# 250 W hot-swap power supply for a rack switch

**Who needs it**
- Operators of rack network switches. Two units sit side by side and share the load. Either must carry the switch alone while the other is changed.

**What it does**
- Turns 100–240 V AC, 50/60 Hz, into 12 V DC, 250 W, continuously.
- Loses no more than 30 W at full load on 230 V.
- Works in 0–45 °C air. Air enters from the switch and leaves at the aisle, no more than 20 °C warmer.

**What it must fit**
- CRPS bay: body 185 x 73.5 x 40 mm, each within 0.5 mm.
- Host socket: card edge with 2 x 25 contacts at 2.54 mm, 1.57 mm thick, 11 mm beyond the body.
- Bay side wall: two catch slots 12 mm apart. Whatever enters them stands 1.5–3 mm proud.
- Bay roof: bare metal, 40.5–41.5 mm above the unit's floor. The case must be bonded to it.
- Mains cord: IEC 60320 C14 inlet on the aisle side.

**Swapping**
- One person, no tools. Release with one thumb, at 20 N or less.
- The unit must not come out while its cord is plugged in.
- Two fingers pull it out: 15 mm of finger depth, 150 N.
- In service the pull stands no more than 15 mm from the front, and nothing but the cord more than 35 mm.
- Mass 0.8 kg or less.

**Safety**
- IEC 62368-1, earthed case, at least 6.4 mm creepage from mains to output.

**Making it**
- 60,000 a year.
- The maker is a power-electronics assembler with a press shop. It has no welding or painting line, and final assembly is by hand at benches.

The designer's answer:

## What the bay and the swap ask for

The front face is the tight spot. Within 73.5 x 40 mm it must hold a fan, a mains inlet, a release and a pull. Three cases size the rest:

- **Heat.** 30 W into air that may warm by 20 °C needs 30 / (1118 J/m³K x 20) = 1.3 l/s.
- **Pull.** 150 N goes through the handle into the front panel.
- **Cord fitted.** The release must be blocked by the plug itself, so no one has to remember a rule.

## Sharing out the front face

| Choice | Taken | Alternative | Why the alternative loses |
|---|---|---|---|
| Fan | 40 mm, through cut-outs in floor and cover | 36 mm, inside the sheet | Flow goes with speed x diameter³, so it must turn (40/36)³ = 1.37 times as fast |
| Inlet | On end, flange 23 mm wide | Lying, 32 mm wide | 32 + 40 = 72 mm leaves 1.5 mm for a release |
| Release | Spring leaf with its own teeth | Captive thumbscrew | It can be undone with the cord in |
| | | Lever, pin and coil spring | Works, but a loose spring must be placed by hand |
| Pull | Folding bow | Fixed bow | 15 mm of finger room plus a 3.8 mm bar stands 18.8 mm out; 15 is allowed |
| 12 V rectifier | Two MOSFETs, 2.4 W | Schottky diodes, 20.8 A x 0.5 V = 10.4 W | Total loss rises from about 23 to 31 W |

The latch lies along one wall, the inlet stands beside it and the fan fills the other side. Mains parts sit towards the front of the board, the 12 V parts at the rear by the card edge. The finned heat sinks stand in line with the fan.

## A case with a fan taller than itself

The base is one piece of 0.8 mm galvanised steel: floor, walls, front panel, fan guard and handle ears. The panel is riveted to the walls, since there is no welding. Sheet of 1.2 mm would add about 0.14 kg (45,000 mm² x 0.4 mm) and use up the mass limit.

The case is 39 mm high and the fan 40. A 21° ramp behind the fan rises to 40.2 mm and leads the bay's roof over it.

The cover tucks under three hooks on the latch wall and swings down over the fitted fan. This saves a row of screws on that side. Four M3 screws hold it. Their heads have a 120° cone, 0.7 mm deep; a 90° cone of the same diameter would be 1.2 mm deep, more than the sheet. They bite in extruded collars 1.8 mm long, because 0.8 mm of sheet holds fewer than two threads.

Four spring fingers rise through the cover to 42.5 mm, so the bay's roof presses them down by 1.0–2.0 mm.

## A latch that the plug blocks

The leaf is 0.65 mm stainless, riveted inside the wall 30 mm behind the front. Two teeth stand 2.2 mm proud, square to the front and sloped to the rear, so the unit clicks in and a pull cannot ride them out.

The leaf leaves through a window in the panel and ends in a thumb tab. Pushing the tab about 7.5 mm towards the handle brings the teeth inside the wall; then the leaf meets the window's edge. A fitted plug, 16–19 mm wide, stands only 0.4–1.9 mm from the tab. At 1.9 mm of tab travel the teeth have moved 1.9 x 12.8/39 = 0.62 mm, so 1.58 mm of them still stands proud, and the slots ask for 1.5 mm. Teeth 2 mm proud, with the tab 0.3 mm further from the plug, would leave only 1.3 mm. Much longer teeth would not draw in: the full travel of 11° moves their tips 2.35 mm, which leaves them 0.15 mm inside the wall. Another 0.24 mm of gap at the tab would use up the 0.08 mm that the blocked teeth have to spare over 1.5 mm, and the inlet's play in the panel alone is 0.15 mm. A tolerance sum must come first; if it fails, teeth and travel must grow together. A trial in the bay must then show that a 16 mm plug keeps the unit locked and that the tab frees it once the plug is out.

Behind the teeth the leaf narrows to a neck 7 mm wide, which spreads the bending. The stop should take about 11 N, an estimate. That gives 11 N x 43 mm / 0.49 mm³ = 965 MPa in the neck, so the leaf is hardened to 50 HRC.

## A handle that folds over the fan

A steel strap with a moulded grip turns on two shoulder rivets. The ears are bent out of the fan guard, so they need no pieces of their own. Wave washers under the rivet heads give the friction that holds the handle where it is put.

With 150 N spread over the bar, the strap alone sees 150 x 33.9/8 = 636 Nmm on 1 mm³, or 636 MPa. That calls for hardened steel. Two lips of the cover hook 0.9 mm over the panel's top edge and help it against the pull.

## Keeping mains away from steel

The boost choke's top is 0.9 mm below the film under the cover, so distance alone cannot insulate it. Film 0.4 mm thick lines the floor, both walls and the cover around the mains side. On the latch wall it leans inward and forms a duct, in which the fan and lamp leads run apart from the mains parts.

## Power and air

A boost stage feeds a resonant half bridge. MOSFETs in series with the output, not modelled here, must keep a dead unit from loading its neighbour. The main parts and the fan lose about 23 W. The fan moves 7.1 l/s in free air, against the 1.3 l/s that the air's warming asks. The surplus is for the mains heat sink: 11 W over 59 cm² of fin, at 50 °C rise, needs 37 W/m²K. The rear grille has 920 mm² of openings, so 1.3 l/s passes at 1.4 m/s.

## Materials and processes at 60,000 a year

| Piece | Material | Process | What it asks of the shape |
|---|---|---|---|
| Base, cover | Galvanised steel DX51D, 0.8 mm | Progressive die | One thickness, 0.8 mm bend radius, reliefs beside flanges |
| Grounding spring | Stainless 301, 0.15 mm | Progressive die | Wide bend radii |
| Latch leaf | Stainless 420, 0.65 mm | Progressive die, hardened | Round reliefs beside the teeth |
| Handle strap | Stainless 420, 1 mm | Progressive die, hardened | Formed while soft |
| Thumb tab | PC-ABS V0 | Moulded over the leaf | Holes in the leaf as keys |
| Grip | PA6-GF30 | Moulded over the strap | 1° draft from the middle |
| Liners | PC V0 film, 0.4 mm | Steel-rule die | Simple outlines |
| Heat sinks | Aluminium 6063-T6 | Extruded, sawn, drilled, tapped | One section for both |
| Three boards | FR4, 1.6 mm | Etched, drilled, soldered | Wide gaps round mains copper |
| Labels | PET film | Steel-rule die | Round corners |

Bought: fan, wired inlet, lamp, self-clinching standoffs, rivets, screws, washers, earth lug, solder pins and all electronic parts.

## Order of assembly

1. Mould the tab and grip on their inserts. Rivet the spring to the cover and stick in its film.
2. Fit the power devices to the sinks; solder the board with its two upright cards.
3. Clinch the standoffs into the base and rivet its corners. Stick the air label on the fan guard, then rivet on the handle before the inlet and latch get in the riveter's way.
4. Snap in the lamp and inlet; rivet the latch.
5. Stick in the liners, slide the board in from the rear and screw it down. Push on the mains plug and fasten the earth lug.
6. Drop in the fan. Drive two of its screws with the handle down and two with it swung out.
7. Plug in the fan and lamp leads and lay them in the duct. Swing the cover down, screw it and add the label.

## Check against the brief

| Target | Verdict |
|---|---|
| 12 V, 250 W, shared or alone | To be tested; control firmware still to be written |
| Loss ≤ 30 W | To be tested; estimate 23 W |
| Air rise ≤ 20 °C, 0–45 °C | To be worked out at 100 V, with 2.3 times the mains current, then tested, with the mains sink's temperature |
| Body 185 x 73.5 x 40 mm | Met: 73.5 mm wide, 40.2 mm high at the ramp, 185 mm from panel to rear; the cover's lips stand 0.9 mm in front of the panel, on the aisle side |
| Card edge | Met in outline: 11 mm proud, 1.6 mm thick against 1.57, 64 mm wide for 24 x 2.54 = 61 mm of contacts, which aren't in the model yet |
| Catch slots | Met: teeth 12 mm apart, 2.2 mm proud |
| Bond to roof | Reach met: 1.0–2.0 mm of press; force to be tested |
| C14 inlet | Met: bought C14, 250 V 10 A, in the front panel |
| One thumb, no tools, ≤ 20 N | No tool needed; force to be tested, estimate 11 N |
| Locked with cord in | Not shown yet: plugs 16–19 mm wide block the tab, and the narrowest leave the teeth 1.58 mm proud, where the slots ask for 1.5 mm, but without tolerances; to be worked out, then tested in the bay |
| Finger depth 15 mm | Met: 16.7 mm over the fan screws |
| Pull 150 N | Strap holds by calculation if hardened to 50 HRC: 636 MPa against about 1300 MPa yield; rivets, ears and panel to be calculated, then tested |
| Pull ≤ 15 mm, rest ≤ 35 mm from front | Met with the handle folded: 10.9 and 29.2 mm |
| Mass ≤ 0.8 kg | To be weighed; estimate 0.67 kg |
| IEC 62368-1, creepage 6.4 mm, earthed case | Nearest mains and output lead holes 12 mm apart, earth post provided; copper and isolators aren't modelled, so creepage must be measured on the layout; to be tested |
| 60,000 a year, no welding or paint | No welding or paint: met, with riveted, clinched and screwed galvanised sheet. Volume not shown: bench time per unit to be worked out |

Weak spots to settle before release:

- The latch's round reliefs may see about 1200 MPa at full travel, so latch life needs a test. So does a hard pull on a latched unit, which goes through the two teeth. Fatigue in the reliefs, and 150 N on teeth and latch rivets, must be calculated first.
- The cover's lips do nothing against a push. Two rivets at the far corner hold the panel then, and it may give about 0.2 mm at 80 N. The buyer must state the socket's insertion force, and the panel be checked at it.
- The spring fingers' tips reach the cover's film after 0.6 mm, which will stiffen them. They then press on mains insulation at every roof height, so the tips must end higher.

design.py (build123d, millimetres) builds the pieces and their assembly, and ends with product, the parts list, where each made piece names the folder of its shop programs. Its other words: bodies: what moves as one, the first standing still; joins: how the copies of a body hold; joints: a tree, each at 0 in the pose drawn; holds_by: the pair that keeps a setting, or hand, or load; flexible: thin and springy; stops: copies that meet at the end of a range; cables: drawn only; order: each copy with the way it comes from, and how far; show: about six seconds of the product at work; set: formed after fitting; part_of: the larger machine; limbs: a latch, tab or flap that bends as part of its piece; yearly: how many are made in a year; spec: the ratings, loads, sizes and flows of such a product; turn: leaves its place by turning; aside: pushed off its place meanwhile; tools: tool points with their payload. Part 1 of 2:

FILE: design.py
"""250 W hot-swap power supply module. The handle end is at x = 0, the latch wall at y = 0."""
from math import radians, sqrt, tan
from build123d import *

# Case: CRPS, 185 x 73.5, 39 high and 40 over the fan
LENGTH, WIDTH, HEIGHT = 185, 73.5, 39
SHEET, BEND = 0.8, 0.8
MID, CORNER = SHEET / 2, SHEET + BEND
RELIEF, PAST = 1, CORNER + 0.5  # a relief's width, and its depth from the outside of the bend
PLAY, TAB_PLAY = 0.1, 0.05
WALL_TOP, CEILING, PANEL_TOP = HEIGHT - CORNER, HEIGHT - SHEET, 37.3
JOGGLE_Z, JOGGLE_ANGLE = 27.5, 30  # the far wall steps in under the cover's flange
NEAR_FLANGE_X, NEAR_FLANGE_Z, FAR_FLANGE_Z = 40, 34, 30.4  # depth of the flanges
LEDGE_X, LEDGE_W = (1.2, 22.6), 8.4
HOOKS_X, HOOK_L, HOOK_REACH, HOOK_PLAY = (43.3, 116.9, 167.2), 4.5, 2.5, 0.3
SHELVES_X, SHELF_L, SHELF_W = [x + HOOK_L + RELIEF for x in HOOKS_X], 4, 5  # they carry the cover's near edge
HOOK_SEAT, COVER_TILT = WALL_TOP + BEND / 2, 6  # the cover's flange is tucked under the hooks, and its far side swings down over the fan
NICK_X = 148.3
NEAR_TAB_Z, FAR_TAB_Z, TAB_L = (27.2, 35.4), (3, 26.5), 8.5  # the panel's riveted tabs
REAR_LIP_H, REAR_GAPS_Y, REAR_GAP = 7, (16, WIDTH - 16), 5
GRILLE_Z, VENT, VENT_PITCH, VENTS, VENT_Z = 11, 4.6, 5.9, (11, 4), 24.2  # rear grille
REAR_TAB_X, REAR_TAB_Z = 177.4, (14, 22.4)
LIPS_Y, LIP_Z, NOTCH_X = ((9, 13.8), (22.5, 29.5)), 36.4, 2.6
RAMP_X, RAMP_W, RAMP_ANGLE = 32.7, 38, 21
RECESS_AT, RECESS, RECESS_R, RECESS_DEPTH = (118.9, 41), (100.5, 55.5), 2.5, 0.3
LABEL_AT, LABEL, LABEL_R, FILM = (116.9, 43), (95, 50), 2, 0.1

# Fasteners: each place has its z axis pointing out of the case
M3, M3_HOLE, COLLAR_H = 3, 3.4, 1
CSK_D, CSK_ANGLE, CSK_L = 5.4, 120, 4
RIVET_D, RIVET_HOLE, RIVET_BORE, RIVET_HEAD, RIVET_CURL = 3, 3.1, 2.4, 3.8, 0.5
PAN_D, PAN_H = 5.6, 2.4
NEAR, FAR, UP, DOWN, FRONT = (90, 0, 0), (-90, 0, 0), (0, 0, 0), (180, 0, 0), (0, -90, 0)
TOP_SCREW = Location((4.5, 4.5, HEIGHT), UP)
NEAR_SCREW = Location((180.6, 0, 18.2), NEAR)
FAR_SCREWS = [Location((x, WIDTH, 33.8), FAR) for x in (35, 150)]
CORNER_RIVETS = [Location((5.1, 0, 31.3), NEAR), *[Location((5.1, WIDTH, z), FAR) for z in (7.5, 22)]]  # the far pair keeps the panel from tipping in under a push
UNDER = Pos(0, 0, -SHEET)

# Fan 40 x 40 x 28, holes on a 32 square
FAN, FAN_DEPTH, FAN_HOLES, FAN_Y, FAN_PLAY = 40, 28, 32, 50.7, 0.2
FAN_Z = FAN / 2
FAN_BORE, FAN_HUB, FAN_FLANGE, FAN_PILOT, FAN_SCREW_HOLE = 38, 22, 4, 3.5, 4.2
FAN_SCREW, FAN_SCREW_L, FAN_SCREW_HEAD = 4, 10, 6
FAN_POCKET_Y, FAN_POCKET_W = 11.2, 7.6
FAN_END = SHEET + FAN_DEPTH + 0.8  # room for the longest fan
FAN_SIDES = (FAN_Y - FAN / 2 - FAN_PLAY, FAN_Y + FAN / 2 + FAN_PLAY)
FAN_SCREWS = [Location((0, FAN_Y + i * FAN_HOLES / 2, FAN_Z + j * FAN_HOLES / 2), FRONT) for i in (-1, 1) for j in (-1, 1)]
GUARD_D, GUARD_HUB, SPOKE, AIR_LABEL = 37, 21.5, 2.2, (14, 22)

# Handle
PIVOT_X, EAR_R, EAR_OUT, EAR_FOOT, EAR_SLOPE, EAR_LANCE = -4.2, 3.6, 16.4, 23, 58, 7.5  # the ears' feet are widened to bear the pull
PIVOT_D, PIVOT_SHOULDER, PIVOT_HEAD, PIVOT_HEAD_H = 2.5, 3.2, 5, 0.6  # the rivet is set against its shoulder, on which the strap turns
STRAP, STRAP_R, STRAP_W, STRAP_EYE, STRAP_DROP = 1, 1.5, 6, 6.5, 16.8
WAVE_H = 0.3  # a wave washer under the rivet's head, 0.5 high when free, presses the strap on the ear
STRAP_IN = EAR_OUT + TAB_PLAY
SHOULDER_L = TAB_PLAY + STRAP + WAVE_H
GRIP_W, GRIP_WALL, GRIP_FROM, DRAFT = 8, 1.4, 10.5, 1
HANDLE_TILT = 8.7  # folded down, it rests on the lower fan screws
HANDLE = Location((PIVOT_X, FAN_Y, FAN_Z), (0, HANDLE_TILT, 0))

# Latch; its teeth catch in the wall of a CRPS bay
LEAF, LEAF_R, LEAF_Z, LEAF_W, LEAF_ROOT_W, LEAF_END = 0.65, 1, 17.5, 16, 17, 34
LEAF_WAIST_X, CRANK_X, TONGUE_W, TONGUE_END, TONGUE_HOLES = (5, 26), -6, 12, -27.5, (-14, -22)  # waist and tongue
TOOTH_PITCH, TOOTH_X, TOOTH_TIP, TOOTH_PROUD, SLOT_X = 12, (7.2, 16), 0.8, 2.2, (6.5, 16.7)
FRONT_RELIEF, REAR_RELIEF, NECK_R = 0.8, 1.2, 4  # round reliefs beside the teeth; the rear ones run on as a neck that spreads the bending
WAIST = TOOTH_PITCH - LEAF - 2 * LEAF_R
LATCH_ROOT_X, LATCH_SWING, LATCH_SET, WINDOW_H = 20, 11, 1, 17.6  # the leaf is set 1 degree into the wall
WINDOW_Y = round(SHEET + LEAF + LATCH_ROOT_X * tan(radians(LATCH_SWING)), 2)
LATCH_RIVETS = [Location((30, 0, LEAF_Z + dz), NEAR) for dz in (-3.5, 3.5)]
THUMB_X, THUMB_Y, THUMB_T, THUMB_W, THUMB_R = (-29.2, -9), 7.8, 4, 17, 3  # a fitted mains plug stands in the tab's way
RIB_X, RIB_PITCH, RIBS, RIB_L, RIB_BOW, RIB_W, RIB_H = -13.6, 5.6, 3, 12, 1.5, 0.9, 0.35

# Grounding spring; it stands free, and the roof of the bay presses its fingers down
SPRING, SPRING_R, SPRING_Y, SPRING_X = 0.15, 1.2, 35.6, (59, 66.5)
FINGERS_Y, FINGER_W = [SPRING_Y + dy for dy in (-12.7, -4.5, 4.5, 12.7)], 4.8
FINGER_TIP, FINGER_CREST, FINGER_FOOT = (44.1, 38.6), (49.6, 42.8), 55.1
FINGER_WINDOW_X, FINGER_WINDOW_W = (43.5, 55.8), 5.6
SPRING_RIVETS = [Location((62, SPRING_Y + dy, HEIGHT), UP) for dy in (-8.8, 8.8)]

# Mains inlet, IEC 60320 C14: recess 24.25 x 16.3, pins 2 x 4 and 14 apart, earth 4 off and 3 longer
INLET_Y, INLET_Z, INLET_FLANGE, INLET_PROUD, INLET_BODY, INLET_BACK = 19.7, 20.2, (23, 32), 3, (19.2, 27), 17
C14_RECESS, C14_DEPTH, C14_CHAMFER, C14_PIN, C14_PITCH, C14_OFFSET, C14_PIN_L, C14_EARTH_L = (16.3, 24.25), 18, 4, (2, 4), 14, 4, 12.5, 15.5
INLET_FLOOR, TERMINAL_X = C14_DEPTH - INLET_PROUD, 23
POLES = [(INLET_Y - C14_OFFSET / 2, INLET_Z + dz) for dz in (-C14_PITCH / 2, C14_PITCH / 2)]
EARTH_POLE = (INLET_Y + C14_OFFSET / 2, INLET_Z)
EARTH_AT, EARTH_POST, EARTH_POST_H, EARTH_SCREW, EARTH_HEAD, LUG_HOLE, LUG_T, WASHER_T = (26.8, 9.6), 5.4, 6, 3.5, 7, 3.7, 0.8, 0.5
LED_Y, LED_Z, LED_D, LED_HOLE, LED_BEZEL, LED_BACK = 4.6, 4.9, 3, 4, 4.8, 6  # the lamp's holder snaps in from the front

# Main board; its tongue is the CRPS card edge, 2 x 25 fingers at 2.54, 1.6 thick, 11 proud
PCB, STANDOFF_D, STANDOFF_H, BOARD_HOLE = 1.6, 4.2, 8, 3.2
BOARD_X, BOARD_Y, CARD_END, CARD_W, CARD_ROOT = 31, (3, WIDTH - 3), LENGTH + 11, 64, 182
CARD_FINGERS, CARD_PITCH = 25, 2.54
DECK = STANDOFF_H + PCB
MIDDLE_MOUNT = (111.5, 39.5)  # between the choke and the transformer
MOUNTS = [(x, y) for x in (36, 179) for y in (7.5, WIDTH - 7.5)] + [MIDDLE_MOUNT]
POSTS = [(at, STANDOFF_D) for at in MOUNTS] + [(EARTH_AT, EARTH_POST)]

# Insulating film all round the mains side; the leads of fan and lamp run outside it, in a duct along the near wall
LINER, LINER_X, LINER_H, LINER_HOLE, TOP_LINER_X, TOP_LINER_Y = 0.4, (31, 168), 27, 5, (34, 168), (5.4, 70.5)
TOP_LINER_Z = CEILING - RECESS_DEPTH - LINER
SIDE_LINER_AT, SIDE_LINER = (92.5, WIDTH - 2 * SHEET, 19.3), (105, 36)  # stuck on the far wall's step, between its screws
DUCT_X, DUCT_Y = (42, 138), 6.6

# Parts on the board, with their leads as (x, y) about each part's place
LEAD_L = PCB + 1.5
SPINE, FIN, FIN_L, FIN_PITCH, FINS, DEVICE_HOLE_Z = 4, 2, 9, 5.6, 5, 16.5
SINK_H, SINK_PIN, SINK_PIN_HOLE, SINK_PIN_IN, SINK_PIN_INSET = DEVICE_HOLE_Z + 1.5 * FIN_PITCH + FIN / 2, 1.5, 1.4, 4, 5.5
FOOT_BACK, FOOT_H = 2, 2.5  # a sink's foot stands back from the devices' leads, for creepage
MAINS_SINK, MAINS_SINK_L, OUTPUT_SINK, OUTPUT_SINK_L = (44, 55), 70, (151, 55), 24
TO220_TAB, BRIDGE_T, LEAD_Y = 2.7, 3.5, -2.6
BRIDGE_AT = (55, MAINS_SINK[1])
BOOST_FET_AT, BOOST_DIODE_AT, HIGH_FET_AT, LOW_FET_AT = [(72.5 + 12 * i, MAINS_SINK[1]) for i in range(4)]
RECTIFIERS_AT = [(OUTPUT_SINK[0] + 6 + 12 * i, OUTPUT_SINK[1]) for i in range(2)]
FILTER_AT, CHOKE_AT, BULK_AT, TRANSFORMER_AT, STANDBY_AT = (49, 32.5), (84, 39), (112, 12), (133, 51), (133, 23)
FUSE_AT, FUSE_LEADS = (46.5, 10), [(0, 0), (7.5, 0)]
FET_LEADS = [(-2.54, LEAD_Y), (0, LEAD_Y - 3.6), (2.54, LEAD_Y)]  # the drain is formed forward for creepage
DIODE_LEADS = FET_LEADS[::2]
BRIDGE_LEADS = [(5.08 * (i - 1.5), LEAD_Y) for i in range(4)]
FILTER_LEADS = [(x, y) for x in (-5, 5) for y in (-4, 4)]
CHOKE_LEADS = [(0, -5), (0, 5)]
BULK_LEADS = [(0, 3.75), (0, -3.75)]
TRANSFORMER_LEADS = [(-15, -7.5), (-15, 7.5)] + [(15, 5 * (i - 2.5)) for i in range(6)]
STANDBY_LEADS = [(-6.5, y) for y in (7.5, 2.5, -2.5, -7.5)] + [(6.5, y) for y in (-2.5, 2.5)]
# two cards stand on right-angle headers: control on the 12 V side, driver on the mains side
HEADER_PITCH, HEADER_HOLE, HEADER_BODY, HEADER_PIN_L = 2, 0.8, 1.5, 4
CONTROL_AT, CONTROL, CONTROL_WAYS = (159, 8.5), (32, 25), 10
DRIVER_AT, DRIVER, DRIVER_WAYS, DRIVER_SHIFT = (90, 25.3), (40, 25), 9, -5.5
MAINS_PLUG_AT, MAINS_PLUG_PITCH, FAN_PLUG_AT, LED_PLUG_AT = (35.5, 15.5), 7.92, (146, 14.5), (157.5, 14.5)


def header_leads(ways):
    """A 2 mm right-angle header lies on its card, with its rows 1 and 3 off the card's face."""
    return [(HEADER_PITCH * (i - (ways - 1) / 2), -HEADER_PITCH * row) for i in range(ways) for row in (0.5, 1.5)]


def sink_pins(length):
    return [(x, FOOT_BACK + SPINE / 2) for x in (SINK_PIN_INSET, length - SINK_PIN_INSET)]


CONTROL_LEADS = header_leads(CONTROL_WAYS)
DRIVER_LEADS = header_leads(DRIVER_WAYS)[:2] + header_leads(DRIVER_WAYS)[6:]  # four pins are left out beside the high-side drive, for creepage

# Every leaded part of the main board: place, leads, drilled hole (GBU 1.6, TO-220 1.2)
LEADED = {
    "bridge": (BRIDGE_AT, BRIDGE_LEADS, 1.6), "boost fet": (BOOST_FET_AT, FET_LEADS, 1.2), "boost diode": (BOOST_DIODE_AT, DIODE_LEADS, 1.2),
    "high fet": (HIGH_FET_AT, FET_LEADS, 1.2), "low fet": (LOW_FET_AT, FET_LEADS, 1.2),
    "rectifier a": (RECTIFIERS_AT[0], FET_LEADS, 1.2), "rectifier b": (RECTIFIERS_AT[1], FET_LEADS, 1.2),
    "fuse": (FUSE_AT, FUSE_LEADS, 1.1), "filter": (FILTER_AT, FILTER_LEADS, 1.1), "choke": (CHOKE_AT, CHOKE_LEADS, 1.1), "bulk": (BULK_AT, BULK_LEADS, 1.1),
    "transformer": (TRANSFORMER_AT, TRANSFORMER_LEADS, 1.5), "standby": (STANDBY_AT, STANDBY_LEADS, 1),
    "control header": (CONTROL_AT, CONTROL_LEADS, HEADER_HOLE), "driver header": (DRIVER_AT, [(-x, -y) for x, y in DRIVER_LEADS], HEADER_HOLE),
    "mains sink": (MAINS_SINK, sink_pins(MAINS_SINK_L), 1.7), "output sink": (OUTPUT_SINK, sink_pins(OUTPUT_SINK_L), 1.7)}
BASE_UP = (Align.CENTER, Align.CENTER, Align.MIN)
TOP_DOWN = (Align.CENTER, Align.CENTER, Align.MAX)


def about(middle, size):
    return middle - size / 2, middle + size / 2


def block(x, y, z, mode=Mode.ADD):
    """A box between two x, two y and two z."""
    with Locations((min(x), min(y), min(z))):
        Box(abs(x[1] - x[0]), abs(y[1] - y[0]), abs(z[1] - z[0]), align=Align.MIN, mode=mode)


def cut(x, y, z):
    block(x, y, z, Mode.SUBTRACT)


def bent(axis, span, points, t=SHEET, r=BEND):
    """Bent sheet that runs along an axis over span; points is the middle line of its section."""
    plane = {"x": Plane.YZ.offset(min(span)), "y": Plane.XZ.offset(-max(span)), "z": Plane.XY.offset(min(span))}[axis]
    middle = [Vector(p) for p in points]
    ways = [(b - a).normalized() for a, b in zip(middle, middle[1:])]
    turns = list(zip(ways[:1] + ways, ways + ways[-1:]))
    mitres = [Vector(0, 0, t / 2).cross(a + b) / (1 + a.dot(b)) for a, b in turns]
    with BuildPart() as sheet:
        with BuildSketch(plane) as section:
            Polygon(*[p - m for p, m in zip(middle, mitres)], *[p + m for p, m in zip(middle, mitres)][::-1], align=None)
            for p, m, (a, b) in list(zip(middle, mitres, turns))[1:-1]:
                inward = m if a.cross(b).Z > 0 else -m
                for corner, radius in ((p + inward, r), (p - inward, r + t)):
                    fillet(section.vertices().sort_by_distance(corner)[0], radius)
        extrude(amount=abs(span[1] - span[0]), dir=plane.z_dir)
    return sheet.part


def pierce(places, d, depth=SHEET):
    with Locations(*places):
        Cylinder(d / 2, depth, align=TOP_DOWN, mode=Mode.SUBTRACT)


def countersink(places, d, hole, angle):
    pierce(places, hole)
    with Locations(*places):
        Cone(hole / 2, d / 2, (d - hole) / 2 / tan(radians(angle / 2)), align=TOP_DOWN, mode=Mode.SUBTRACT)


def collar(places):
    """An extruded collar, tapped M3."""
    with Locations(*places):
        Cylinder((M3 + SHEET) / 2, SHEET + COLLAR_H, align=TOP_DOWN)
    pierce(places, M3, SHEET + COLLAR_H)

def make_base():
    far, inner = WIDTH - MID, SHEET + TAB_PLAY
    joggle_top = JOGGLE_Z + SHEET / tan(radians(JOGGLE_ANGLE))
    panel_y = (inner + CORNER, WIDTH - inner - CORNER)
    ear_root = EAR_OUT + BEND + MID
    with BuildPart() as base:
        # floor and walls, open under the fan
        add(bent("x", (0, LENGTH), [(MID, CEILING), (MID, MID), (far, MID), (far, JOGGLE_Z), (far - SHEET, joggle_top), (far - SHEET, WALL_TOP)]))
        cut((0, PAST), (0, WIDTH), (0, PAST))
        cut((0, FAN_END), (FAN_SIDES[0], WIDTH), (0, PAST))
        # rear lips under the card edge; the cover's grille passes behind the far wall
        cut((LENGTH - PAST, LENGTH), (CORNER, WIDTH - CORNER), (0, SHEET))
        ends = [CORNER + RELIEF, *[y for at in REAR_GAPS_Y for y in about(at, REAR_GAP)], WIDTH - CORNER - RELIEF]
        for span in zip(ends[::2], ends[1::2]):
            add(bent("y", span, [(LENGTH - PAST, MID), (LENGTH - MID, MID), (LENGTH - MID, REAR_LIP_H)]))
        cut((LENGTH - SHEET - HOOK_PLAY, LENGTH), (WIDTH - 2 * SHEET, WIDTH), (GRILLE_Z - HOOK_PLAY, HEIGHT))
        # ledge for the top screw, hooks and shelves on the near wall
        cut((0, LEDGE_X[1] + RELIEF), (0, SHEET), (CEILING - PAST, HEIGHT))
        cut((LEDGE_X[1], HOOKS_X[0]), (0, SHEET), (WALL_TOP, HEIGHT))
        add(bent("x", LEDGE_X, [(MID, CEILING - PAST), (MID, CEILING - MID), (LEDGE_W, CEILING - MID)]))
        for x in HOOKS_X:
            cut((x - RELIEF, x + HOOK_L + RELIEF), (0, SHEET), (WALL_TOP, HEIGHT))
            add(bent("x", (x, x + HOOK_L), [(MID, WALL_TOP - 1), (MID, HEIGHT - MID), (HOOK_REACH, HEIGHT - MID)]))
        for x in SHELVES_X:
            cut((x - RELIEF, x + SHELF_L + RELIEF), (0, SHEET), (CEILING - PAST, HEIGHT))
            add(bent("x", (x, x + SHELF_L), [(MID, CEILING - PAST), (MID, CEILING - MID), (SHELF_W, CEILING - MID)]))
        cut(about(NICK_X, 2 * SHEET), (0, SHEET), (WALL_TOP, HEIGHT))
        # front panel, with a tab riveted to each wall
        add(bent("y", (panel_y[0], FAN_SIDES[0]), [(PAST, MID), (MID, MID), (MID, PAST)]))
        block((0, SHEET), panel_y, (PAST, PANEL_TOP))
        block((0, SHEET), (SHEET + PLAY, WINDOW_Y), (PAST, LEAF_Z))
        block((0, SHEET), (panel_y[0], LIPS_Y[0][0] - 4 * PLAY), (PANEL_TOP, CEILING - PLAY))
        block((0, SHEET), (FAN_SIDES[0] + RELIEF, FAN_Y + FAN / 2), (0, FAN_Z))
        block((0, SHEET), about(FAN_Y, FAN), (FAN_Z, FAN))
        add(bent("z", NEAR_TAB_Z, [(MID, panel_y[0] + 1), (MID, inner + MID), (TAB_L, inner + MID)]))
        add(bent("z", FAR_TAB_Z, [(MID, panel_y[1] - 1), (MID, far - inner), (TAB_L, far - inner)]))
        cut((0, SHEET), (SHEET, WINDOW_Y), about(LEAF_Z, WINDOW_H))
        cut((0, SHEET), about(INLET_Y, INLET_BODY[0] + 3 * PLAY), about(INLET_Z, INLET_BODY[1] + 3 * PLAY))
        # fan guard; the handle's ears are bent out of its side windows
        with BuildSketch(Plane.YZ) as guard:
            with Locations((FAN_Y, FAN_Z)):
                Circle(GUARD_D / 2)
                Rectangle(2 * ear_root, FAN, mode=Mode.INTERSECT)
                Circle(GUARD_HUB / 2, mode=Mode.SUBTRACT)
                for turn in (45, -45):
                    Rectangle(FAN, SPOKE, rotation=turn, mode=Mode.SUBTRACT)
            fillet(guard.vertices().filter_by(lambda v: abs(v.X - FAN_Y) < abs(v.Y - FAN_Z)), 1.2)
            spoke, high = SPOKE / sqrt(2), EAR_FOOT / 2 + RELIEF
            half = [(EAR_LANCE, EAR_LANCE - spoke), (high + spoke, high), (ear_root, high)]
            with Locations((FAN_Y, FAN_Z)), PolarLocations(0, 2):
                Polygon(*[(y, -z) for y, z in half], *reversed(half), align=None)
        extrude(amount=SHEET, mode=Mode.SUBTRACT)
        with BuildSketch(Plane.XZ.offset(-FAN_Y), mode=Mode.PRIVATE) as profile:
            with Locations((PIVOT_X, FAN_Z)):
                Circle(EAR_R)
            foot, neck = -BEND - MID, Vector(PIVOT_X, FAN_Z) + Vector(0, EAR_R).rotate(Axis.Z, EAR_SLOPE)
            half = [(neck.X, neck.Y - FAN_Z), (foot, EAR_FOOT / 2), (SHEET, EAR_FOOT / 2)]
            Polygon(*[(x, FAN_Z - z) for x, z in half], *[(x, FAN_Z + z) for x, z in reversed(half)], align=None)
            with Locations((PIVOT_X, FAN_Z)):
                Circle((PIVOT_D + PLAY) / 2, mode=Mode.SUBTRACT)
        for side in (-1, 1):
            ear, root = FAN_Y + side * (EAR_OUT - MID), FAN_Y + side * ear_root
            flange = bent("z", about(FAN_Z, EAR_FOOT), [(MID, root), (MID, ear), (PIVOT_X - EAR_R - 1, ear)])
            add(flange & extrude(profile.sketch, amount=FAN, both=True, mode=Mode.PRIVATE))
        # slots for the latch's teeth, and holes
        for side in (-1, 1):
            cut(SLOT_X, (0, SHEET), (LEAF_Z + side * WAIST / 2, LEAF_Z + side * (TOOTH_PITCH / 2 + LEAF + PLAY)))
        pierce(FAN_SCREWS, FAN_SCREW_HOLE)
        pierce([Location((0, LED_Y, LED_Z), FRONT)], LED_HOLE + PLAY)
        for at, d in POSTS:  # plain, square-edged holes for the self-clinching posts
            pierce([Location((*at, 0), DOWN)], d)
        countersink(CORNER_RIVETS + LATCH_RIVETS, RIVET_HEAD, RIVET_HOLE, 90)
        pierce([place * Pos(0, 0, -inner) for place in CORNER_RIVETS], M3_HOLE)  # wider in the tabs, which lie three bends away
        countersink([NEAR_SCREW], CSK_D, M3_HOLE, CSK_ANGLE)
        collar([place * UNDER for place in (TOP_SCREW, *FAR_SCREWS)])
    return base.part


def make_cover():
    edge, far, top, rear = SHEET + PLAY, WIDTH - MID, HEIGHT - MID, LENGTH - MID
    inside, sheet, every_z = edge + PAST, (CEILING, HEIGHT), (0, HEIGHT)
    grille_y = (SHEET + CORNER, WIDTH - 2 * SHEET - 3 * PLAY)
    with BuildPart() as cover:
        add(bent("x", (0, LENGTH - PAST), [(edge + MID, NEAR_FLANGE_Z), (edge + MID, top), (far, top), (far, FAR_FLANGE_Z)]))
        # over the latch it has no flange, and lies on the ledge
        cut((0, NEAR_FLANGE_X), (0, inside), every_z)
        block((0, NEAR_FLANGE_X - RELIEF), (edge, inside), sheet)
        # at each notch a tooth of the flange bears under the hook, and the cover lies on the shelf
        for hook, shelf in zip(HOOKS_X, SHELVES_X):
            end = shelf + SHELF_L + RELIEF
            cut((hook - HOOK_PLAY, end), (0, HOOK_REACH + HOOK_PLAY), (WALL_TOP, HEIGHT))
            cut((hook + HOOK_L, end), (0, inside), (0, WALL_TOP))
            block((hook - HOOK_PLAY + RELIEF, hook + HOOK_L), (edge, edge + SHEET), (WALL_TOP, HOOK_SEAT))
        # fan cut-out, with a ramp that leads the bay's roof over the fan
        cut((0, FAN_END), FAN_SIDES, sheet)
        cut((0, RAMP_X + 1), about(FAN_Y, RAMP_W), sheet)
        run = RAMP_X - FAN_END
        add(bent("y", about(FAN_Y, RAMP_W), [(RAMP_X + 1, top), (RAMP_X, top), (RAMP_X - run, top + run * tan(radians(RAMP_ANGLE)))]))
        # lips that hold the top of the panel against a pull on the handle
        cut((0, PAST), (LIPS_Y[0][0] - RELIEF, FAN_SIDES[0]), sheet)
        cut((0, NOTCH_X), (LIPS_Y[0][1], LIPS_Y[1][0]), sheet)
        for span in LIPS_Y:
            add(bent("y", span, [(PAST, top), (-MID - PLAY, top), (-MID - PLAY, LIP_Z)]))
        # rear grille, with the tab for the side screw
        add(bent("y", (inside, grille_y[1]), [(LENGTH - PAST, top), (rear, top), (rear, HEIGHT - PAST)]))
        block((LENGTH - SHEET, LENGTH), (grille_y[0], WIDTH), (GRILLE_Z, HEIGHT - PAST))
        add(bent("z", REAR_TAB_Z, [(rear, grille_y[0] + 1), (rear, SHEET + MID), (REAR_TAB_X, SHEET + MID)]))
        with BuildSketch(Plane.YZ.offset(LENGTH)):
            with Locations((WIDTH / 2, VENT_Z)), GridLocations(VENT_PITCH, VENT_PITCH, *VENTS):
                RectangleRounded(VENT, VENT, 0.5)
        extrude(amount=-SHEET, mode=Mode.SUBTRACT)
        # recess for the label
        for z, mode in ((CEILING, Mode.ADD), (HEIGHT, Mode.SUBTRACT)):
            with BuildSketch(Plane.XY.offset(z - RECESS_DEPTH)):
                with Locations(RECESS_AT):
                    RectangleRounded(*RECESS, RECESS_R)
            extrude(amount=RECESS_DEPTH, taper=-45, mode=mode)
        for y in FINGERS_Y:
            cut(FINGER_WINDOW_X, about(y, FINGER_WINDOW_W), sheet)
        countersink(SPRING_RIVETS, RIVET_HEAD, RIVET_HOLE, 90)
        countersink([TOP_SCREW, *FAR_SCREWS], CSK_D, M3_HOLE, CSK_ANGLE)
        collar([NEAR_SCREW * UNDER])
    return cover.part


def make_grounding_spring():
    z = CEILING - SPRING / 2
    with BuildPart() as spring:
        block(SPRING_X, (FINGERS_Y[0] - FINGER_W / 2, FINGERS_Y[-1] + FINGER_W / 2), about(z, SPRING))
        for y in FINGERS_Y:
            add(bent("y", about(y, FINGER_W), [(SPRING_X[0], z), (FINGER_FOOT, z), FINGER_CREST, FINGER_TIP], SPRING, SPRING_R))
        pierce([place * UNDER for place in SPRING_RIVETS], RIVET_HOLE, SPRING)
    return spring.part


def make_latch_leaf():
    y, shoulder = SHEET + LEAF / 2, THUMB_X[1] + 0.5
    front, rear, neck = TOOTH_X[0] - FRONT_RELIEF, TOOTH_X[1] + REAR_RELIEF, WAIST - 2 * REAR_RELIEF
    half = [(LEAF_END, LEAF_ROOT_W), (LATCH_RIVETS[0].position.X - RIVET_D / 2, LEAF_ROOT_W), (LEAF_WAIST_X[1], neck), (rear, neck), (rear, WAIST), (LEAF_WAIST_X[0], WAIST),
            (LEAF_WAIST_X[0] - 3, LEAF_W), (shoulder, LEAF_W), (shoulder, TONGUE_W), (TONGUE_END, TONGUE_W)]
    with BuildPart() as leaf:
        add(bent("z", about(LEAF_Z, LEAF_ROOT_W), [(LEAF_END, y), (CRANK_X, y), (CRANK_X, THUMB_Y), (TONGUE_END, THUMB_Y)], LEAF, LEAF_R))
        with BuildSketch(Plane.XZ) as outline:
            Polygon(*[(x, LEAF_Z + w / 2) for x, w in half], *[(x, LEAF_Z - w / 2) for x, w in reversed(half)], align=None)
            fillet(outline.vertices().filter_by(lambda v: abs(v.X - LEAF_WAIST_X[1]) < PLAY), NECK_R)
            for x, r in ((front, FRONT_RELIEF), (rear, REAR_RELIEF)):
                with Locations(*[(x, z) for z in about(LEAF_Z, WAIST)]):
                    Circle(r, mode=Mode.SUBTRACT)
        extrude(amount=2 * THUMB_Y, both=True, mode=Mode.INTERSECT)
        # two teeth, square to the front and sloped to the rear
        for side in (-1, 1):
            z = LEAF_Z + side * TOOTH_PITCH / 2
            add(bent("x", TOOTH_X, [(y, LEAF_Z), (y, z), (-TOOTH_PROUD, z)], LEAF, LEAF_R))
        with BuildSketch(Plane.XY.offset(LEAF_Z)):
            Polygon((TOOTH_X[0] + TOOTH_TIP, -TOOTH_PROUD), (TOOTH_X[1], -TOOTH_PROUD), (TOOTH_X[1], 0), align=None)
        extrude(amount=LEAF_W, both=True, mode=Mode.SUBTRACT)
        pierce([place * UNDER for place in LATCH_RIVETS], RIVET_HOLE, LEAF)
        pierce([Location((x, THUMB_Y - LEAF / 2, LEAF_Z), NEAR) for x in TONGUE_HOLES], RIVET_HOLE, LEAF)  # they key the tab
    return leaf.part


def make_thumb_tab():
    with BuildPart() as tab:
        with BuildSketch(Plane.XZ.offset(-THUMB_Y)) as outline:
            with Locations((sum(THUMB_X) / 2, LEAF_Z)):
                Rectangle(THUMB_X[1] - THUMB_X[0], THUMB_W)
            fillet(outline.vertices().group_by(Axis.X)[0], THUMB_R)
        extrude(amount=THUMB_T / 2, both=True)
        faces = tab.faces().filter_by(Axis.Y)
        fillet(faces.edges().filter_by(lambda e: e.center().X < THUMB_X[1] - 1), 1)
        with BuildSketch(Plane.XZ.offset(THUMB_T / 2 - THUMB_Y)):
            with BuildLine():
                for x in [RIB_X - i * RIB_PITCH for i in range(RIBS)]:
                    ThreePointArc((x, LEAF_Z - RIB_L / 2), (x - RIB_BOW, LEAF_Z), (x, LEAF_Z + RIB_L / 2))
            trace(line_width=RIB_W)
        extrude(amount=RIB_H)
        add(make_latch_leaf(), mode=Mode.SUBTRACT)
    return tab.part


def make_handle():
    y = STRAP_IN + STRAP / 2
    with BuildPart() as strap:
        add(bent("x", about(0, STRAP_W), [(-y, 0), (-y, -STRAP_DROP), (y, -STRAP_DROP), (y, 0)], STRAP, STRAP_R))
        with Locations(Location((0, -y, 0), NEAR), Location((0, y, 0), NEAR)):
            Cylinder(STRAP_EYE / 2, STRAP)
            Cylinder((PIVOT_SHOULDER + PLAY) / 2, STRAP, mode=Mode.SUBTRACT)
    return strap.part


def make_handle_grip():
    outer, inner = [2 * (STRAP_IN + STRAP / 2 + s * (STRAP / 2 + GRIP_WALL)) for s in (1, -1)]
    with BuildPart() as grip:
        with BuildSketch(Plane.YZ):
            RectangleRounded(outer, 2 * STRAP_DROP + STRAP + 2 * GRIP_WALL, 2.5)
            RectangleRounded(inner, 2 * STRAP_DROP - STRAP - 2 * GRIP_WALL, 0.8, mode=Mode.SUBTRACT)
            split(bisect_by=Plane.XZ.offset(GRIP_FROM))
        extrude(amount=GRIP_W / 2, both=True, taper=DRAFT)
        fillet(grip.faces().filter_by(Axis.X).edges(), 0.7)
        add(make_handle(), mode=Mode.SUBTRACT)
    return grip.part


def make_liner():
    near = floor = SHEET + LINER / 2
    with BuildPart() as liner:
        add(bent("x", LINER_X, [(DUCT_Y, TOP_LINER_Z - HOOK_PLAY), (near, LINER_H + 0.5), (near, floor), (WIDTH - CORNER, floor)], LINER, LINER))
        for ends in zip(LINER_X, DUCT_X):
            cut(ends, (0, WIDTH / 2), (LINER_H, HEIGHT))
        cut((0, LEAF_END + 1), (0, 2 * SHEET), (LEAF_Z - LEAF_ROOT_W / 2 - RELIEF, HEIGHT))
        with Locations(*[(x, y, floor) for x, y in MOUNTS if x < LINER_X[1]]):
            Cylinder(LINER_HOLE / 2, LINER, mode=Mode.SUBTRACT)
    return liner.part


def film(size, r, t):
    with BuildPart() as sheet:
        with BuildSketch():
            RectangleRounded(*size, r)
        extrude(amount=t)
    return sheet.part


def make_top_liner():
    with BuildPart() as liner:
        with BuildSketch():
            with Locations((TOP_LINER_X[0], TOP_LINER_Y[0])):
                RectangleRounded(*[b - a for a, b in (TOP_LINER_X, TOP_LINER_Y)], LABEL_R, align=Align.MIN)
            with Locations(*[(p.position.X, p.position.Y) for p in SPRING_RIVETS]):
                Circle(LINER_HOLE / 2, mode=Mode.SUBTRACT)
        extrude(amount=LINER)
    return liner.part


def make_side_liner():
    return film(SIDE_LINER, LABEL_R, LINER)


def make_rating_label():
    return film(LABEL, LABEL_R, FILM)


def make_air_label():
    return film(AIR_LABEL, 4, FILM)


def sink_section():
    with BuildSketch() as section:
        fins = [SINK_H - FIN / 2 - i * FIN_PITCH for i in range(FINS)]
        with Locations((0, FOOT_H)):
            Rectangle(SPINE, SINK_H - FOOT_H, align=Align.MIN)
        with Locations((FOOT_BACK, 0)):
            Rectangle(SPINE, fins[-2], align=Align.MIN)
        with Locations(*[(SPINE, z) for z in fins]):
            Rectangle(FIN_L, FIN, align=(Align.MIN, Align.CENTER))
        fillet(section.vertices(), 0.4)
    return section.sketch


def sink_holes(at, devices):
    return [x - at[0] for x, _ in devices]


MAINS_SINK_HOLES = sink_holes(MAINS_SINK, [BRIDGE_AT, BOOST_FET_AT, BOOST_DIODE_AT, HIGH_FET_AT, LOW_FET_AT])
OUTPUT_SINK_HOLES = sink_holes(OUTPUT_SINK, RECTIFIERS_AT)


def heat_sink(length, holes):
    with BuildPart() as sink:
        with BuildSketch(Plane.YZ):
            add(sink_section())
        extrude(amount=length)
        pierce([Location((x, 0, DEVICE_HOLE_Z), NEAR) for x in holes], M3, SPINE)
        pierce([Pos(x, y, SINK_PIN_IN + 1) for x, y in sink_pins(length)], SINK_PIN_HOLE, SINK_PIN_IN + 1)
    return sink.part


def make_mains_sink():
    return heat_sink(MAINS_SINK_L, MAINS_SINK_HOLES)


def make_output_sink():
    return heat_sink(OUTPUT_SINK_L, OUTPUT_SINK_HOLES)


def board_outline():
    with BuildSketch() as outline:
        with Locations((BOARD_X, WIDTH / 2)):
            Rectangle(CARD_ROOT - BOARD_X, BOARD_Y[1] - BOARD_Y[0], align=(Align.MIN, Align.CENTER))
            Rectangle(CARD_END - BOARD_X, CARD_W, align=(Align.MIN, Align.CENTER))
        fillet(outline.vertices(), 0.8)
    return outline.sketch


def make_main_board():
    with BuildPart() as board:
        with BuildSketch():
            add(board_outline())
            with Locations(*MOUNTS):
                Circle(BOARD_HOLE / 2, mode=Mode.SUBTRACT)
            for (x, y), leads, hole in LEADED.values():
                with Locations(*[(x + u, y + v) for u, v in leads]):
                    Circle(hole / 2, mode=Mode.SUBTRACT)
        extrude(amount=PCB)
    return board.part


def card_outline(size, shift=0):
    with BuildSketch() as outline:
        with Locations((shift, 0)):
            RectangleRounded(*size, 1, align=(Align.CENTER, Align.MIN))
    return outline.sketch


def card_holes(points):
    """The bent legs of a header meet its card 3 and 5 above the main board."""
    return [(x, HEADER_PITCH - y) for x, y in points]


def card(outline, points):
    with BuildPart() as board:
        with BuildSketch():
            add(outline)
            with Locations(*card_holes(points)):
                Circle(HEADER_HOLE / 2, mode=Mode.SUBTRACT)
        extrude(amount=PCB)
    return board.part

def make_control_board():
    return card(card_outline(CONTROL), CONTROL_LEADS)


def make_driver_board():
    return card(card_outline(DRIVER, DRIVER_SHIFT), DRIVER_LEADS)


# Bought parts

def turned(profile):
    with BuildPart() as part:
        with BuildSketch(Plane.XZ):
            Polygon(*profile, align=None)
        revolve(axis=Axis.Z)
    return part.part


def cross_recess(z, depth):
    with Locations((0, 0, z)):
        for turn in (0, 90):
            Box(3, 0.7, depth, rotation=(0, 0, turn), align=TOP_DOWN, mode=Mode.SUBTRACT)


def pan_screw(d, length, head=PAN_D, high=PAN_H):
    with BuildPart() as screw:
        Cylinder(head / 2, high, align=BASE_UP)
        fillet(screw.edges().sort_by(Axis.Z)[-1], high / 2)
        Cylinder(d / 2, length, align=TOP_DOWN)
        cross_recess(high, 1.4)
    return screw.part


def make_cover_screw():
    cone = (CSK_D - M3) / 2 / tan(radians(CSK_ANGLE / 2))
    with BuildPart() as screw:
        add(turned([(0, 0), (0, -CSK_L), (M3 / 2, -CSK_L), (M3 / 2, -cone), (CSK_D / 2, 0)]))
        cross_recess(0, 1.2)
    return screw.part


def hollow_rivet(grip):
    bore, shank, head = RIVET_BORE / 2, RIVET_D / 2, RIVET_HEAD / 2
    return turned([(bore, 0), (bore, -grip - RIVET_CURL), (head + 0.2, -grip - RIVET_CURL), (head + 0.2, -grip), (shank, -grip), (shank, shank - head), (head, 0)])


def make_handle_rivet():
    shank, shoulder, head, grip, high = PIVOT_D / 2, PIVOT_SHOULDER / 2, PIVOT_HEAD / 2, SHOULDER_L + SHEET, PIVOT_HEAD_H
    return turned([(0, high), (0, -grip), (0.8, -grip), (shank, -grip - high), (shank + 0.6, -grip - high), (shank + 0.9, -grip), (shank, -grip),
                   (shank, -SHOULDER_L), (shoulder, -SHOULDER_L), (shoulder, 0), (head, 0), (head - 0.4, high)])


def tube(d, bore, length):
    return turned([(bore / 2, 0), (d / 2, 0), (d / 2, length), (bore / 2, length)])


def make_earth_lug():
    with BuildPart() as lug:
        Cylinder(EARTH_HEAD / 2, LUG_T, align=BASE_UP)
        block(about(0, 3.4), (0, 7), (0, LUG_T))
        with Locations(Location((0, 5.5, 1.7), FAR)):
            Cylinder(1.7, 6, align=BASE_UP)
        pierce([Pos(0, 0, LUG_T)], LUG_HOLE, LUG_T)
    return lug.part


def make_fan_frame():
    """Along z from the face on the panel; the motor hangs on four struts at that face."""
    with BuildPart() as frame:
        with BuildSketch():
            RectangleRounded(FAN, FAN, 1.5)
        extrude(amount=FAN_DEPTH)
        for x in (-1, 1):
            for y in (-1, 1):
                cut((x * FAN / 2, x * FAN_HOLES / 3), about(y * FAN_POCKET_Y, FAN_POCKET_W), (FAN_FLANGE, FAN_DEPTH - FAN_FLANGE))
        Cylinder(FAN / 2 - FAN_PLAY, FAN_DEPTH, align=BASE_UP)
        Cylinder(FAN_BORE / 2, FAN_DEPTH, align=BASE_UP, mode=Mode.SUBTRACT)
        Cylinder(FAN_HUB / 2, FAN_FLANGE, align=BASE_UP)
        for turn in (45, -45):
            Box(FAN, SPOKE, FAN_FLANGE, rotation=(0, 0, turn), align=BASE_UP)
        Cylinder(4, FAN_DEPTH / 2, align=BASE_UP)
        with GridLocations(FAN_HOLES, FAN_HOLES, 2, 2):
            Cylinder(FAN_SCREW_HEAD / 2, FAN_DEPTH, align=BASE_UP)
            Cylinder(FAN_PILOT / 2, FAN_DEPTH, align=BASE_UP, mode=Mode.SUBTRACT)
    return frame.part


def make_fan_rotor():
    with BuildPart() as rotor:
        with BuildSketch(Plane.XY.offset(8)):
            with PolarLocations(FAN_BORE / 2 - 0.7, 5):
                Rectangle(9, 1.6, align=(Align.MAX, Align.CENTER))
        for blade in rotor.pending_faces:
            add(Solid.extrude_linear_with_rotation(blade, (0, 0, 0), (0, 0, 17), 55))
        with Locations((0, 0, FAN_FLANGE + 1)):
            Cylinder(FAN_HUB / 2, FAN_DEPTH - FAN_FLANGE - 2, align=BASE_UP)
        Cylinder(4.05, FAN_DEPTH / 2 + 0.05, align=BASE_UP, mode=Mode.SUBTRACT)
    return rotor.part


def make_inlet():
    with BuildPart() as inlet:
        with BuildSketch(Plane.YZ):
            RectangleRounded(*INLET_FLANGE, 1)
        extrude(amount=-INLET_PROUD)
        block((0, INLET_BACK), about(0, INLET_BODY[0]), about(0, INLET_BODY[1]))
        for side in (-1, 1):  # barbs that snap behind the panel
            z = side * INLET_BODY[1] / 2
            with BuildSketch(Plane.XZ):
                Polygon((SHEET, z), (SHEET, z + side * 0.6), (6, z), align=None)
            extrude(amount=4, both=True)
        with BuildSketch(Plane.YZ.offset(-INLET_PROUD)) as recess:
            Rectangle(*C14_RECESS)
            chamfer(recess.vertices().group_by(Axis.X)[-1], C14_CHAMFER)
        extrude(amount=C14_DEPTH, mode=Mode.SUBTRACT)
        for y, z in POLES + [EARTH_POLE]:
            cut((0, INLET_BACK), about(y - INLET_Y, C14_PIN[1]), about(z - INLET_Z, C14_PIN[0]))
    return inlet.part


def inlet_pin(length):
    with BuildPart() as pin:
        block((INLET_FLOOR - length, INLET_BACK), about(0, C14_PIN[1]), about(0, C14_PIN[0]))
        chamfer(pin.faces().sort_by(Axis.X)[0].edges(), 0.6)
        block((INLET_BACK, TERMINAL_X), about(0, C14_PIN[1]), about(0, 0.8))
    return pin.part


def make_lamp_holder():
    lens, body, bezel = LED_D / 2, LED_HOLE / 2, LED_BEZEL / 2
    return turned([(0, -SHEET), (0, -LED_BACK), (body, -LED_BACK), (body, -3), (bezel, -SHEET), (body, -SHEET), (body, 0), (bezel, 0), (bezel - 0.3, 0.7), (lens, 0.7), (lens, -SHEET)])


def make_led():
    with BuildPart() as led:
        Cylinder(LED_D / 2, 2.4, align=BASE_UP)
        fillet(led.edges().sort_by(Axis.Z)[-1], 1.2)
    return led.part


def leads(name, top):
    """The leads of a part, from top down through the board; flat ones are drawn round, at their diagonal."""
    _, points, hole = LEADED[name]
    with Locations(*[(x, y, -LEAD_L) for x, y in points]):
        Cylinder(hole / 2 - 0.1, LEAD_L + top, align=BASE_UP)


def make_fuse():
    """It stands on end in a sleeve, with its upper lead bent back down."""
    d, length, high, pitch = 6, 22.5, 25, FUSE_LEADS[1][0]
    with BuildPart() as fuse:
        Cylinder(d / 2, length, align=BASE_UP)
        fillet(fuse.edges(), 0.6)
        block((-0.45, pitch + 0.45), about(0, 1), (high - 1, high))
        leads("fuse", high - 1)
    return fuse.part


def to220(name):
    with BuildPart() as device:
        block(about(0, 10), (-4.6, 0), (4, 13.2))
        block(about(0, 10), (-TO220_TAB, 0), (13.2, 19.8))
        pierce([Location((0, -TO220_TAB, DEVICE_HOLE_Z), NEAR)], BOARD_HOLE, TO220_TAB)
        for x, y in LEADED[name][1]:
            block(about(x, 1.3), (y - 0.5, LEAD_Y + 0.5), (0 if y == LEAD_Y else 3.4, 4))
        leads(name, 3.6)
    return device.part


def make_bridge():
    with BuildPart() as bridge:
        block(about(0, 22), (-BRIDGE_T, 0), (2.5, 21))
        pierce([Location((0, -BRIDGE_T, DEVICE_HOLE_Z), NEAR)], BOARD_HOLE, BRIDGE_T)
        for x, y in BRIDGE_LEADS:
            block(about(x, 2), about(y, 1.2), (0, 2.5))
        leads("bridge", 1)
    return bridge.part


def toroid(name, d, wide):
    """A wound ring core that stands on a base."""
    with BuildPart() as choke:
        with Locations(Location((0, 0, d / 2 + 1), NEAR)):
            Cylinder(d / 2, wide)
            Cylinder(d / 6, wide, mode=Mode.SUBTRACT)
        fillet(choke.edges().filter_by(GeomType.CIRCLE), d / 8)
        Box(14, 12, 1.5, align=BASE_UP)
        leads(name, 1)
    return choke.part


def transformer(name, core, high, bobbin):
    """Ferrite halves round a taped coil, on a pinned bobbin."""
    with BuildPart() as part:
        Box(*bobbin, 3, align=BASE_UP)
        block(about(0, core[0]), about(0, core[1]), (3, high))
        with Locations((0, 0, high / 2 + 1.5)):
            Cylinder(core[1] / 2 - 2, high * 0.55)
        leads(name, 1)
    return part.part


def make_bulk_capacitor():
    d, length = 18, 50
    with BuildPart() as can:
        with Locations(Location((-2, 0, d / 2), FRONT)):
            Cylinder(d / 2, length, align=BASE_UP)
        fillet(can.edges().filter_by(GeomType.CIRCLE), 1)
        for _, y in BULK_LEADS:
            block((-2, 0.5), about(y, 1), about(d / 2, 1))
        leads("bulk", d / 2)
    return can.part


def right_angle_header(ways, points):
    with BuildPart() as header:
        block(about(0, ways * HEADER_PITCH), (-2 * HEADER_PITCH, 0), (0, HEADER_BODY))
        for (x, y), (_, z) in zip(points, card_holes(points)):
            block(about(x, 0.5), about(y, 0.5), (-HEADER_PIN_L, z))
            block(about(x, 0.5), (y - 0.25, LEAD_L), about(z, 0.5))
    return header.part


def on_board(at):
    return Pos(*at, DECK)


def pins_of(name):
    (x, y), points, _ = LEADED[name]
    return [Pos(x + u, y + v, DECK - LEAD_L) for u, v in points]


if __name__ == "__main__":
    fan = Location((SHEET, FAN_Y, FAN_Z), (0, 90, 0))
    control, driver, on_edge = on_board(CONTROL_AT), on_board(DRIVER_AT) * Rot(0, 0, 180), Location((0, PCB, 0), NEAR)
    pivots = [Location((PIVOT_X, FAN_Y + side * (EAR_OUT + SHOULDER_L), FAN_Z), turn) for side, turn in ((-1, NEAR), (1, FAR))]
    devices = [(BRIDGE_AT, BRIDGE_T)] + [(at, TO220_TAB) for at in (BOOST_FET_AT, BOOST_DIODE_AT, HIGH_FET_AT, LOW_FET_AT, *RECTIFIERS_AT)]
    m3_screw, fan_screw, cover_screw, fet = pan_screw(M3, 8), pan_screw(FAN_SCREW, FAN_SCREW_L, FAN_SCREW_HEAD), make_cover_screw(), to220("boost fet")
    standoff, sink_pin = tube(STANDOFF_D, M3, STANDOFF_H), Cylinder(SINK_PIN / 2, LEAD_L + SINK_PIN_IN, align=BASE_UP)
    assembly = Compound(children=[
        Location() * make_base(),  # Base-1
        Location() * make_cover(),  # Cover-1
        Location() * make_grounding_spring(),  # Grounding spring-1
        Location() * make_latch_leaf(),  # Latch leaf-1
        Location() * make_thumb_tab(),  # Thumb tab-1
        HANDLE * make_handle(),  # Handle-1
        HANDLE * make_handle_grip(),  # Handle grip-1
        Location() * make_liner(),  # Liner-1
        Pos(0, 0, TOP_LINER_Z) * make_top_liner(),  # Top liner-1
        Location(SIDE_LINER_AT, NEAR) * make_side_liner(),  # Side liner-1
        Pos(*LABEL_AT, HEIGHT - RECESS_DEPTH) * make_rating_label(),  # Rating label-1
        Location((0, FAN_Y, FAN_Z), FRONT) * make_air_label(),  # Air label-1
        Pos(0, 0, STANDOFF_H) * make_main_board(),  # Main board-1
        control * on_edge * make_control_board(),  # Control board-1
        driver * on_edge * make_driver_board(),  # Driver board-1
        on_board(MAINS_SINK) * make_mains_sink(),  # Mains heat sink-1
        on_board(OUTPUT_SINK) * make_output_sink(),  # Output heat sink-1
        *[place * sink_pin for place in pins_of("mains sink") + pins_of("output sink")],  # Sink pin
        on_board(BRIDGE_AT) * make_bridge(),  # Bridge rectifier-1
        *[on_board(at) * fet for at in (BOOST_FET_AT, HIGH_FET_AT, LOW_FET_AT)],  # Mains MOSFET
        on_board(BOOST_DIODE_AT) * to220("boost diode"),  # Boost diode-1
        *[on_board(at) * fet for at in RECTIFIERS_AT],  # Rectifier MOSFET
        *[Location((x, y - t, DECK + DEVICE_HOLE_Z), NEAR) * m3_screw for (x, y), t in devices],  # Device screw
        on_board(FUSE_AT) * make_fuse(),  # Fuse-1
        on_board(FILTER_AT) * toroid("filter", 20, 11),  # Filter choke-1
        on_board(CHOKE_AT) * toroid("choke", 26, 15),  # Boost choke-1
        on_board(BULK_AT) * make_bulk_capacitor(),  # Bulk capacitor-1
        on_board(TRANSFORMER_AT) * transformer("transformer", (22, 32), 24, (34, 30)),  # Main transformer-1
        on_board(STANDBY_AT) * transformer("standby", (6, 22), 22, (16, 20)),  # Standby transformer-1
        control * right_angle_header(CONTROL_WAYS, CONTROL_LEADS),  # Control header-1
        driver * right_angle_header(DRIVER_WAYS, DRIVER_LEADS),  # Driver header-1
        *[Pos(*at) * standoff for at in MOUNTS],  # Standoff
        *[on_board(at) * m3_screw for at in MOUNTS],  # Board screw
        fan * make_fan_frame(),  # Fan-1
        fan * make_fan_rotor(),  # Fan rotor-1
        *[place * fan_screw for place in FAN_SCREWS],  # Fan screw
        Pos(0, INLET_Y, INLET_Z) * make_inlet(),  # Inlet-1
        *[Pos(0, *at) * inlet_pin(C14_PIN_L) for at in POLES],  # Inlet pin
        Pos(0, *EARTH_POLE) * inlet_pin(C14_EARTH_L),  # Earth pin-1
        Pos(*EARTH_AT) * tube(EARTH_POST, EARTH_SCREW, EARTH_POST_H),  # Earth post-1
        Pos(*EARTH_AT, EARTH_POST_H) * make_earth_lug(),  # Earth lug-1
        Pos(*EARTH_AT, EARTH_POST_H + LUG_T) * tube(EARTH_HEAD, LUG_HOLE, WASHER_T),  # Toothed washer-1
        Pos(*EARTH_AT, EARTH_POST_H + LUG_T + WASHER_T) * pan_screw(EARTH_SCREW, 6, EARTH_HEAD, 2.6),  # Earth screw-1
        Location((0, LED_Y, LED_Z), FRONT) * make_lamp_holder(),  # Lamp holder-1
        Location((SHEET, LED_Y, LED_Z), FRONT) * make_led(),  # Status LED-1
        *[place * cover_screw for place in (TOP_SCREW, NEAR_SCREW, *FAR_SCREWS)],  # Cover screw
        *[place * hollow_rivet(2 * SHEET + TAB_PLAY) for place in CORNER_RIVETS],  # Corner rivet
        *[place * hollow_rivet(SHEET + LEAF) for place in LATCH_RIVETS],  # Latch rivet
        *[place * hollow_rivet(SHEET + SPRING) for place in SPRING_RIVETS],  # Spring rivet
        *[place * Pos(0, 0, -WAVE_H) * tube(PIVOT_HEAD, PIVOT_SHOULDER + PLAY, WAVE_H) for place in pivots],  # Wave washer
        *[place * make_handle_rivet() for place in pivots],  # Handle rivet
    ])


def copies(name, count, first=1):
    return [f"{name}-{i}" for i in range(first, first + count)]


def put(names, way, travel=50):
    return {"put": [names] if isinstance(names, str) else names, "from": way, "travel": travel}


def wire(d, colour, start, out, end, over=()):
    """A lead from a terminal, by way of the points in over, down into its place."""
    return {"d": d, "finish": f"{colour} plastic", "through": [["case", start, out], *[["case", at, way] for at, way in over], ["case", end, [0, 0, -1]]]}


ABOVE, BELOW, AHEAD, BEHIND, NEAR_SIDE, FAR_SIDE = [0, 0, 1], [0, 0, -1], [-1, 0, 0], [1, 0, 0], [0, -1, 0], [0, 1, 0]
GALVANISED, FAN_UNIT = "galvanised steel DX51D", "fan 40 x 28 12 V 3 W 15 CFM 200 Pa, PWM, with sleeved lead"
INLET = "IEC 60320 C14 inlet, snap-in, 250 V 10 A, wired, with sleeved tags and a two-pole VH plug"
LAMP = "LED lamp 3 mm green and amber 2 V 10 mA, two leads, in a snap-in holder, with sleeved lead"
MAINS_DEVICES = ["Bridge rectifier-1", *copies("Mains MOSFET", 3), "Boost diode-1"]
LARGE_PARTS = ["Fuse-1", "Filter choke-1", "Boost choke-1", "Bulk capacitor-1", "Main transformer-1", "Standby transformer-1"]
LATCH_ROOT = [LATCH_ROOT_X, SHEET + LEAF / 2, LEAF_Z]
HANDLE_SWING = 180 - 2 * HANDLE_TILT
LOOM = [(y, z) for z in (35.8, 34.7, 33.6) for y in (3.5, 2.4)]  # the six leads in the duct

product = {
    "name": "250 W hot-swap power supply",
    "yearly": 60000,
    "part_of": "rack network switch",
    "pieces": {
        "Base": {"folder": "base", "material": GALVANISED, "finish": "zinc steel",
                 "threads": [{"male": False, "d": M3, "pitch": 0.5, "from": (p * UNDER).position, "to": (p * UNDER * UNDER * Pos(0, 0, -COLLAR_H)).position} for p in (TOP_SCREW, *FAR_SCREWS)]},
        "Cover": {"folder": "cover", "material": GALVANISED, "finish": "zinc steel"},
        "Grounding spring": {"folder": "grounding_spring", "material": "stainless spring steel 301", "finish": "stainless steel", "flexible": True},
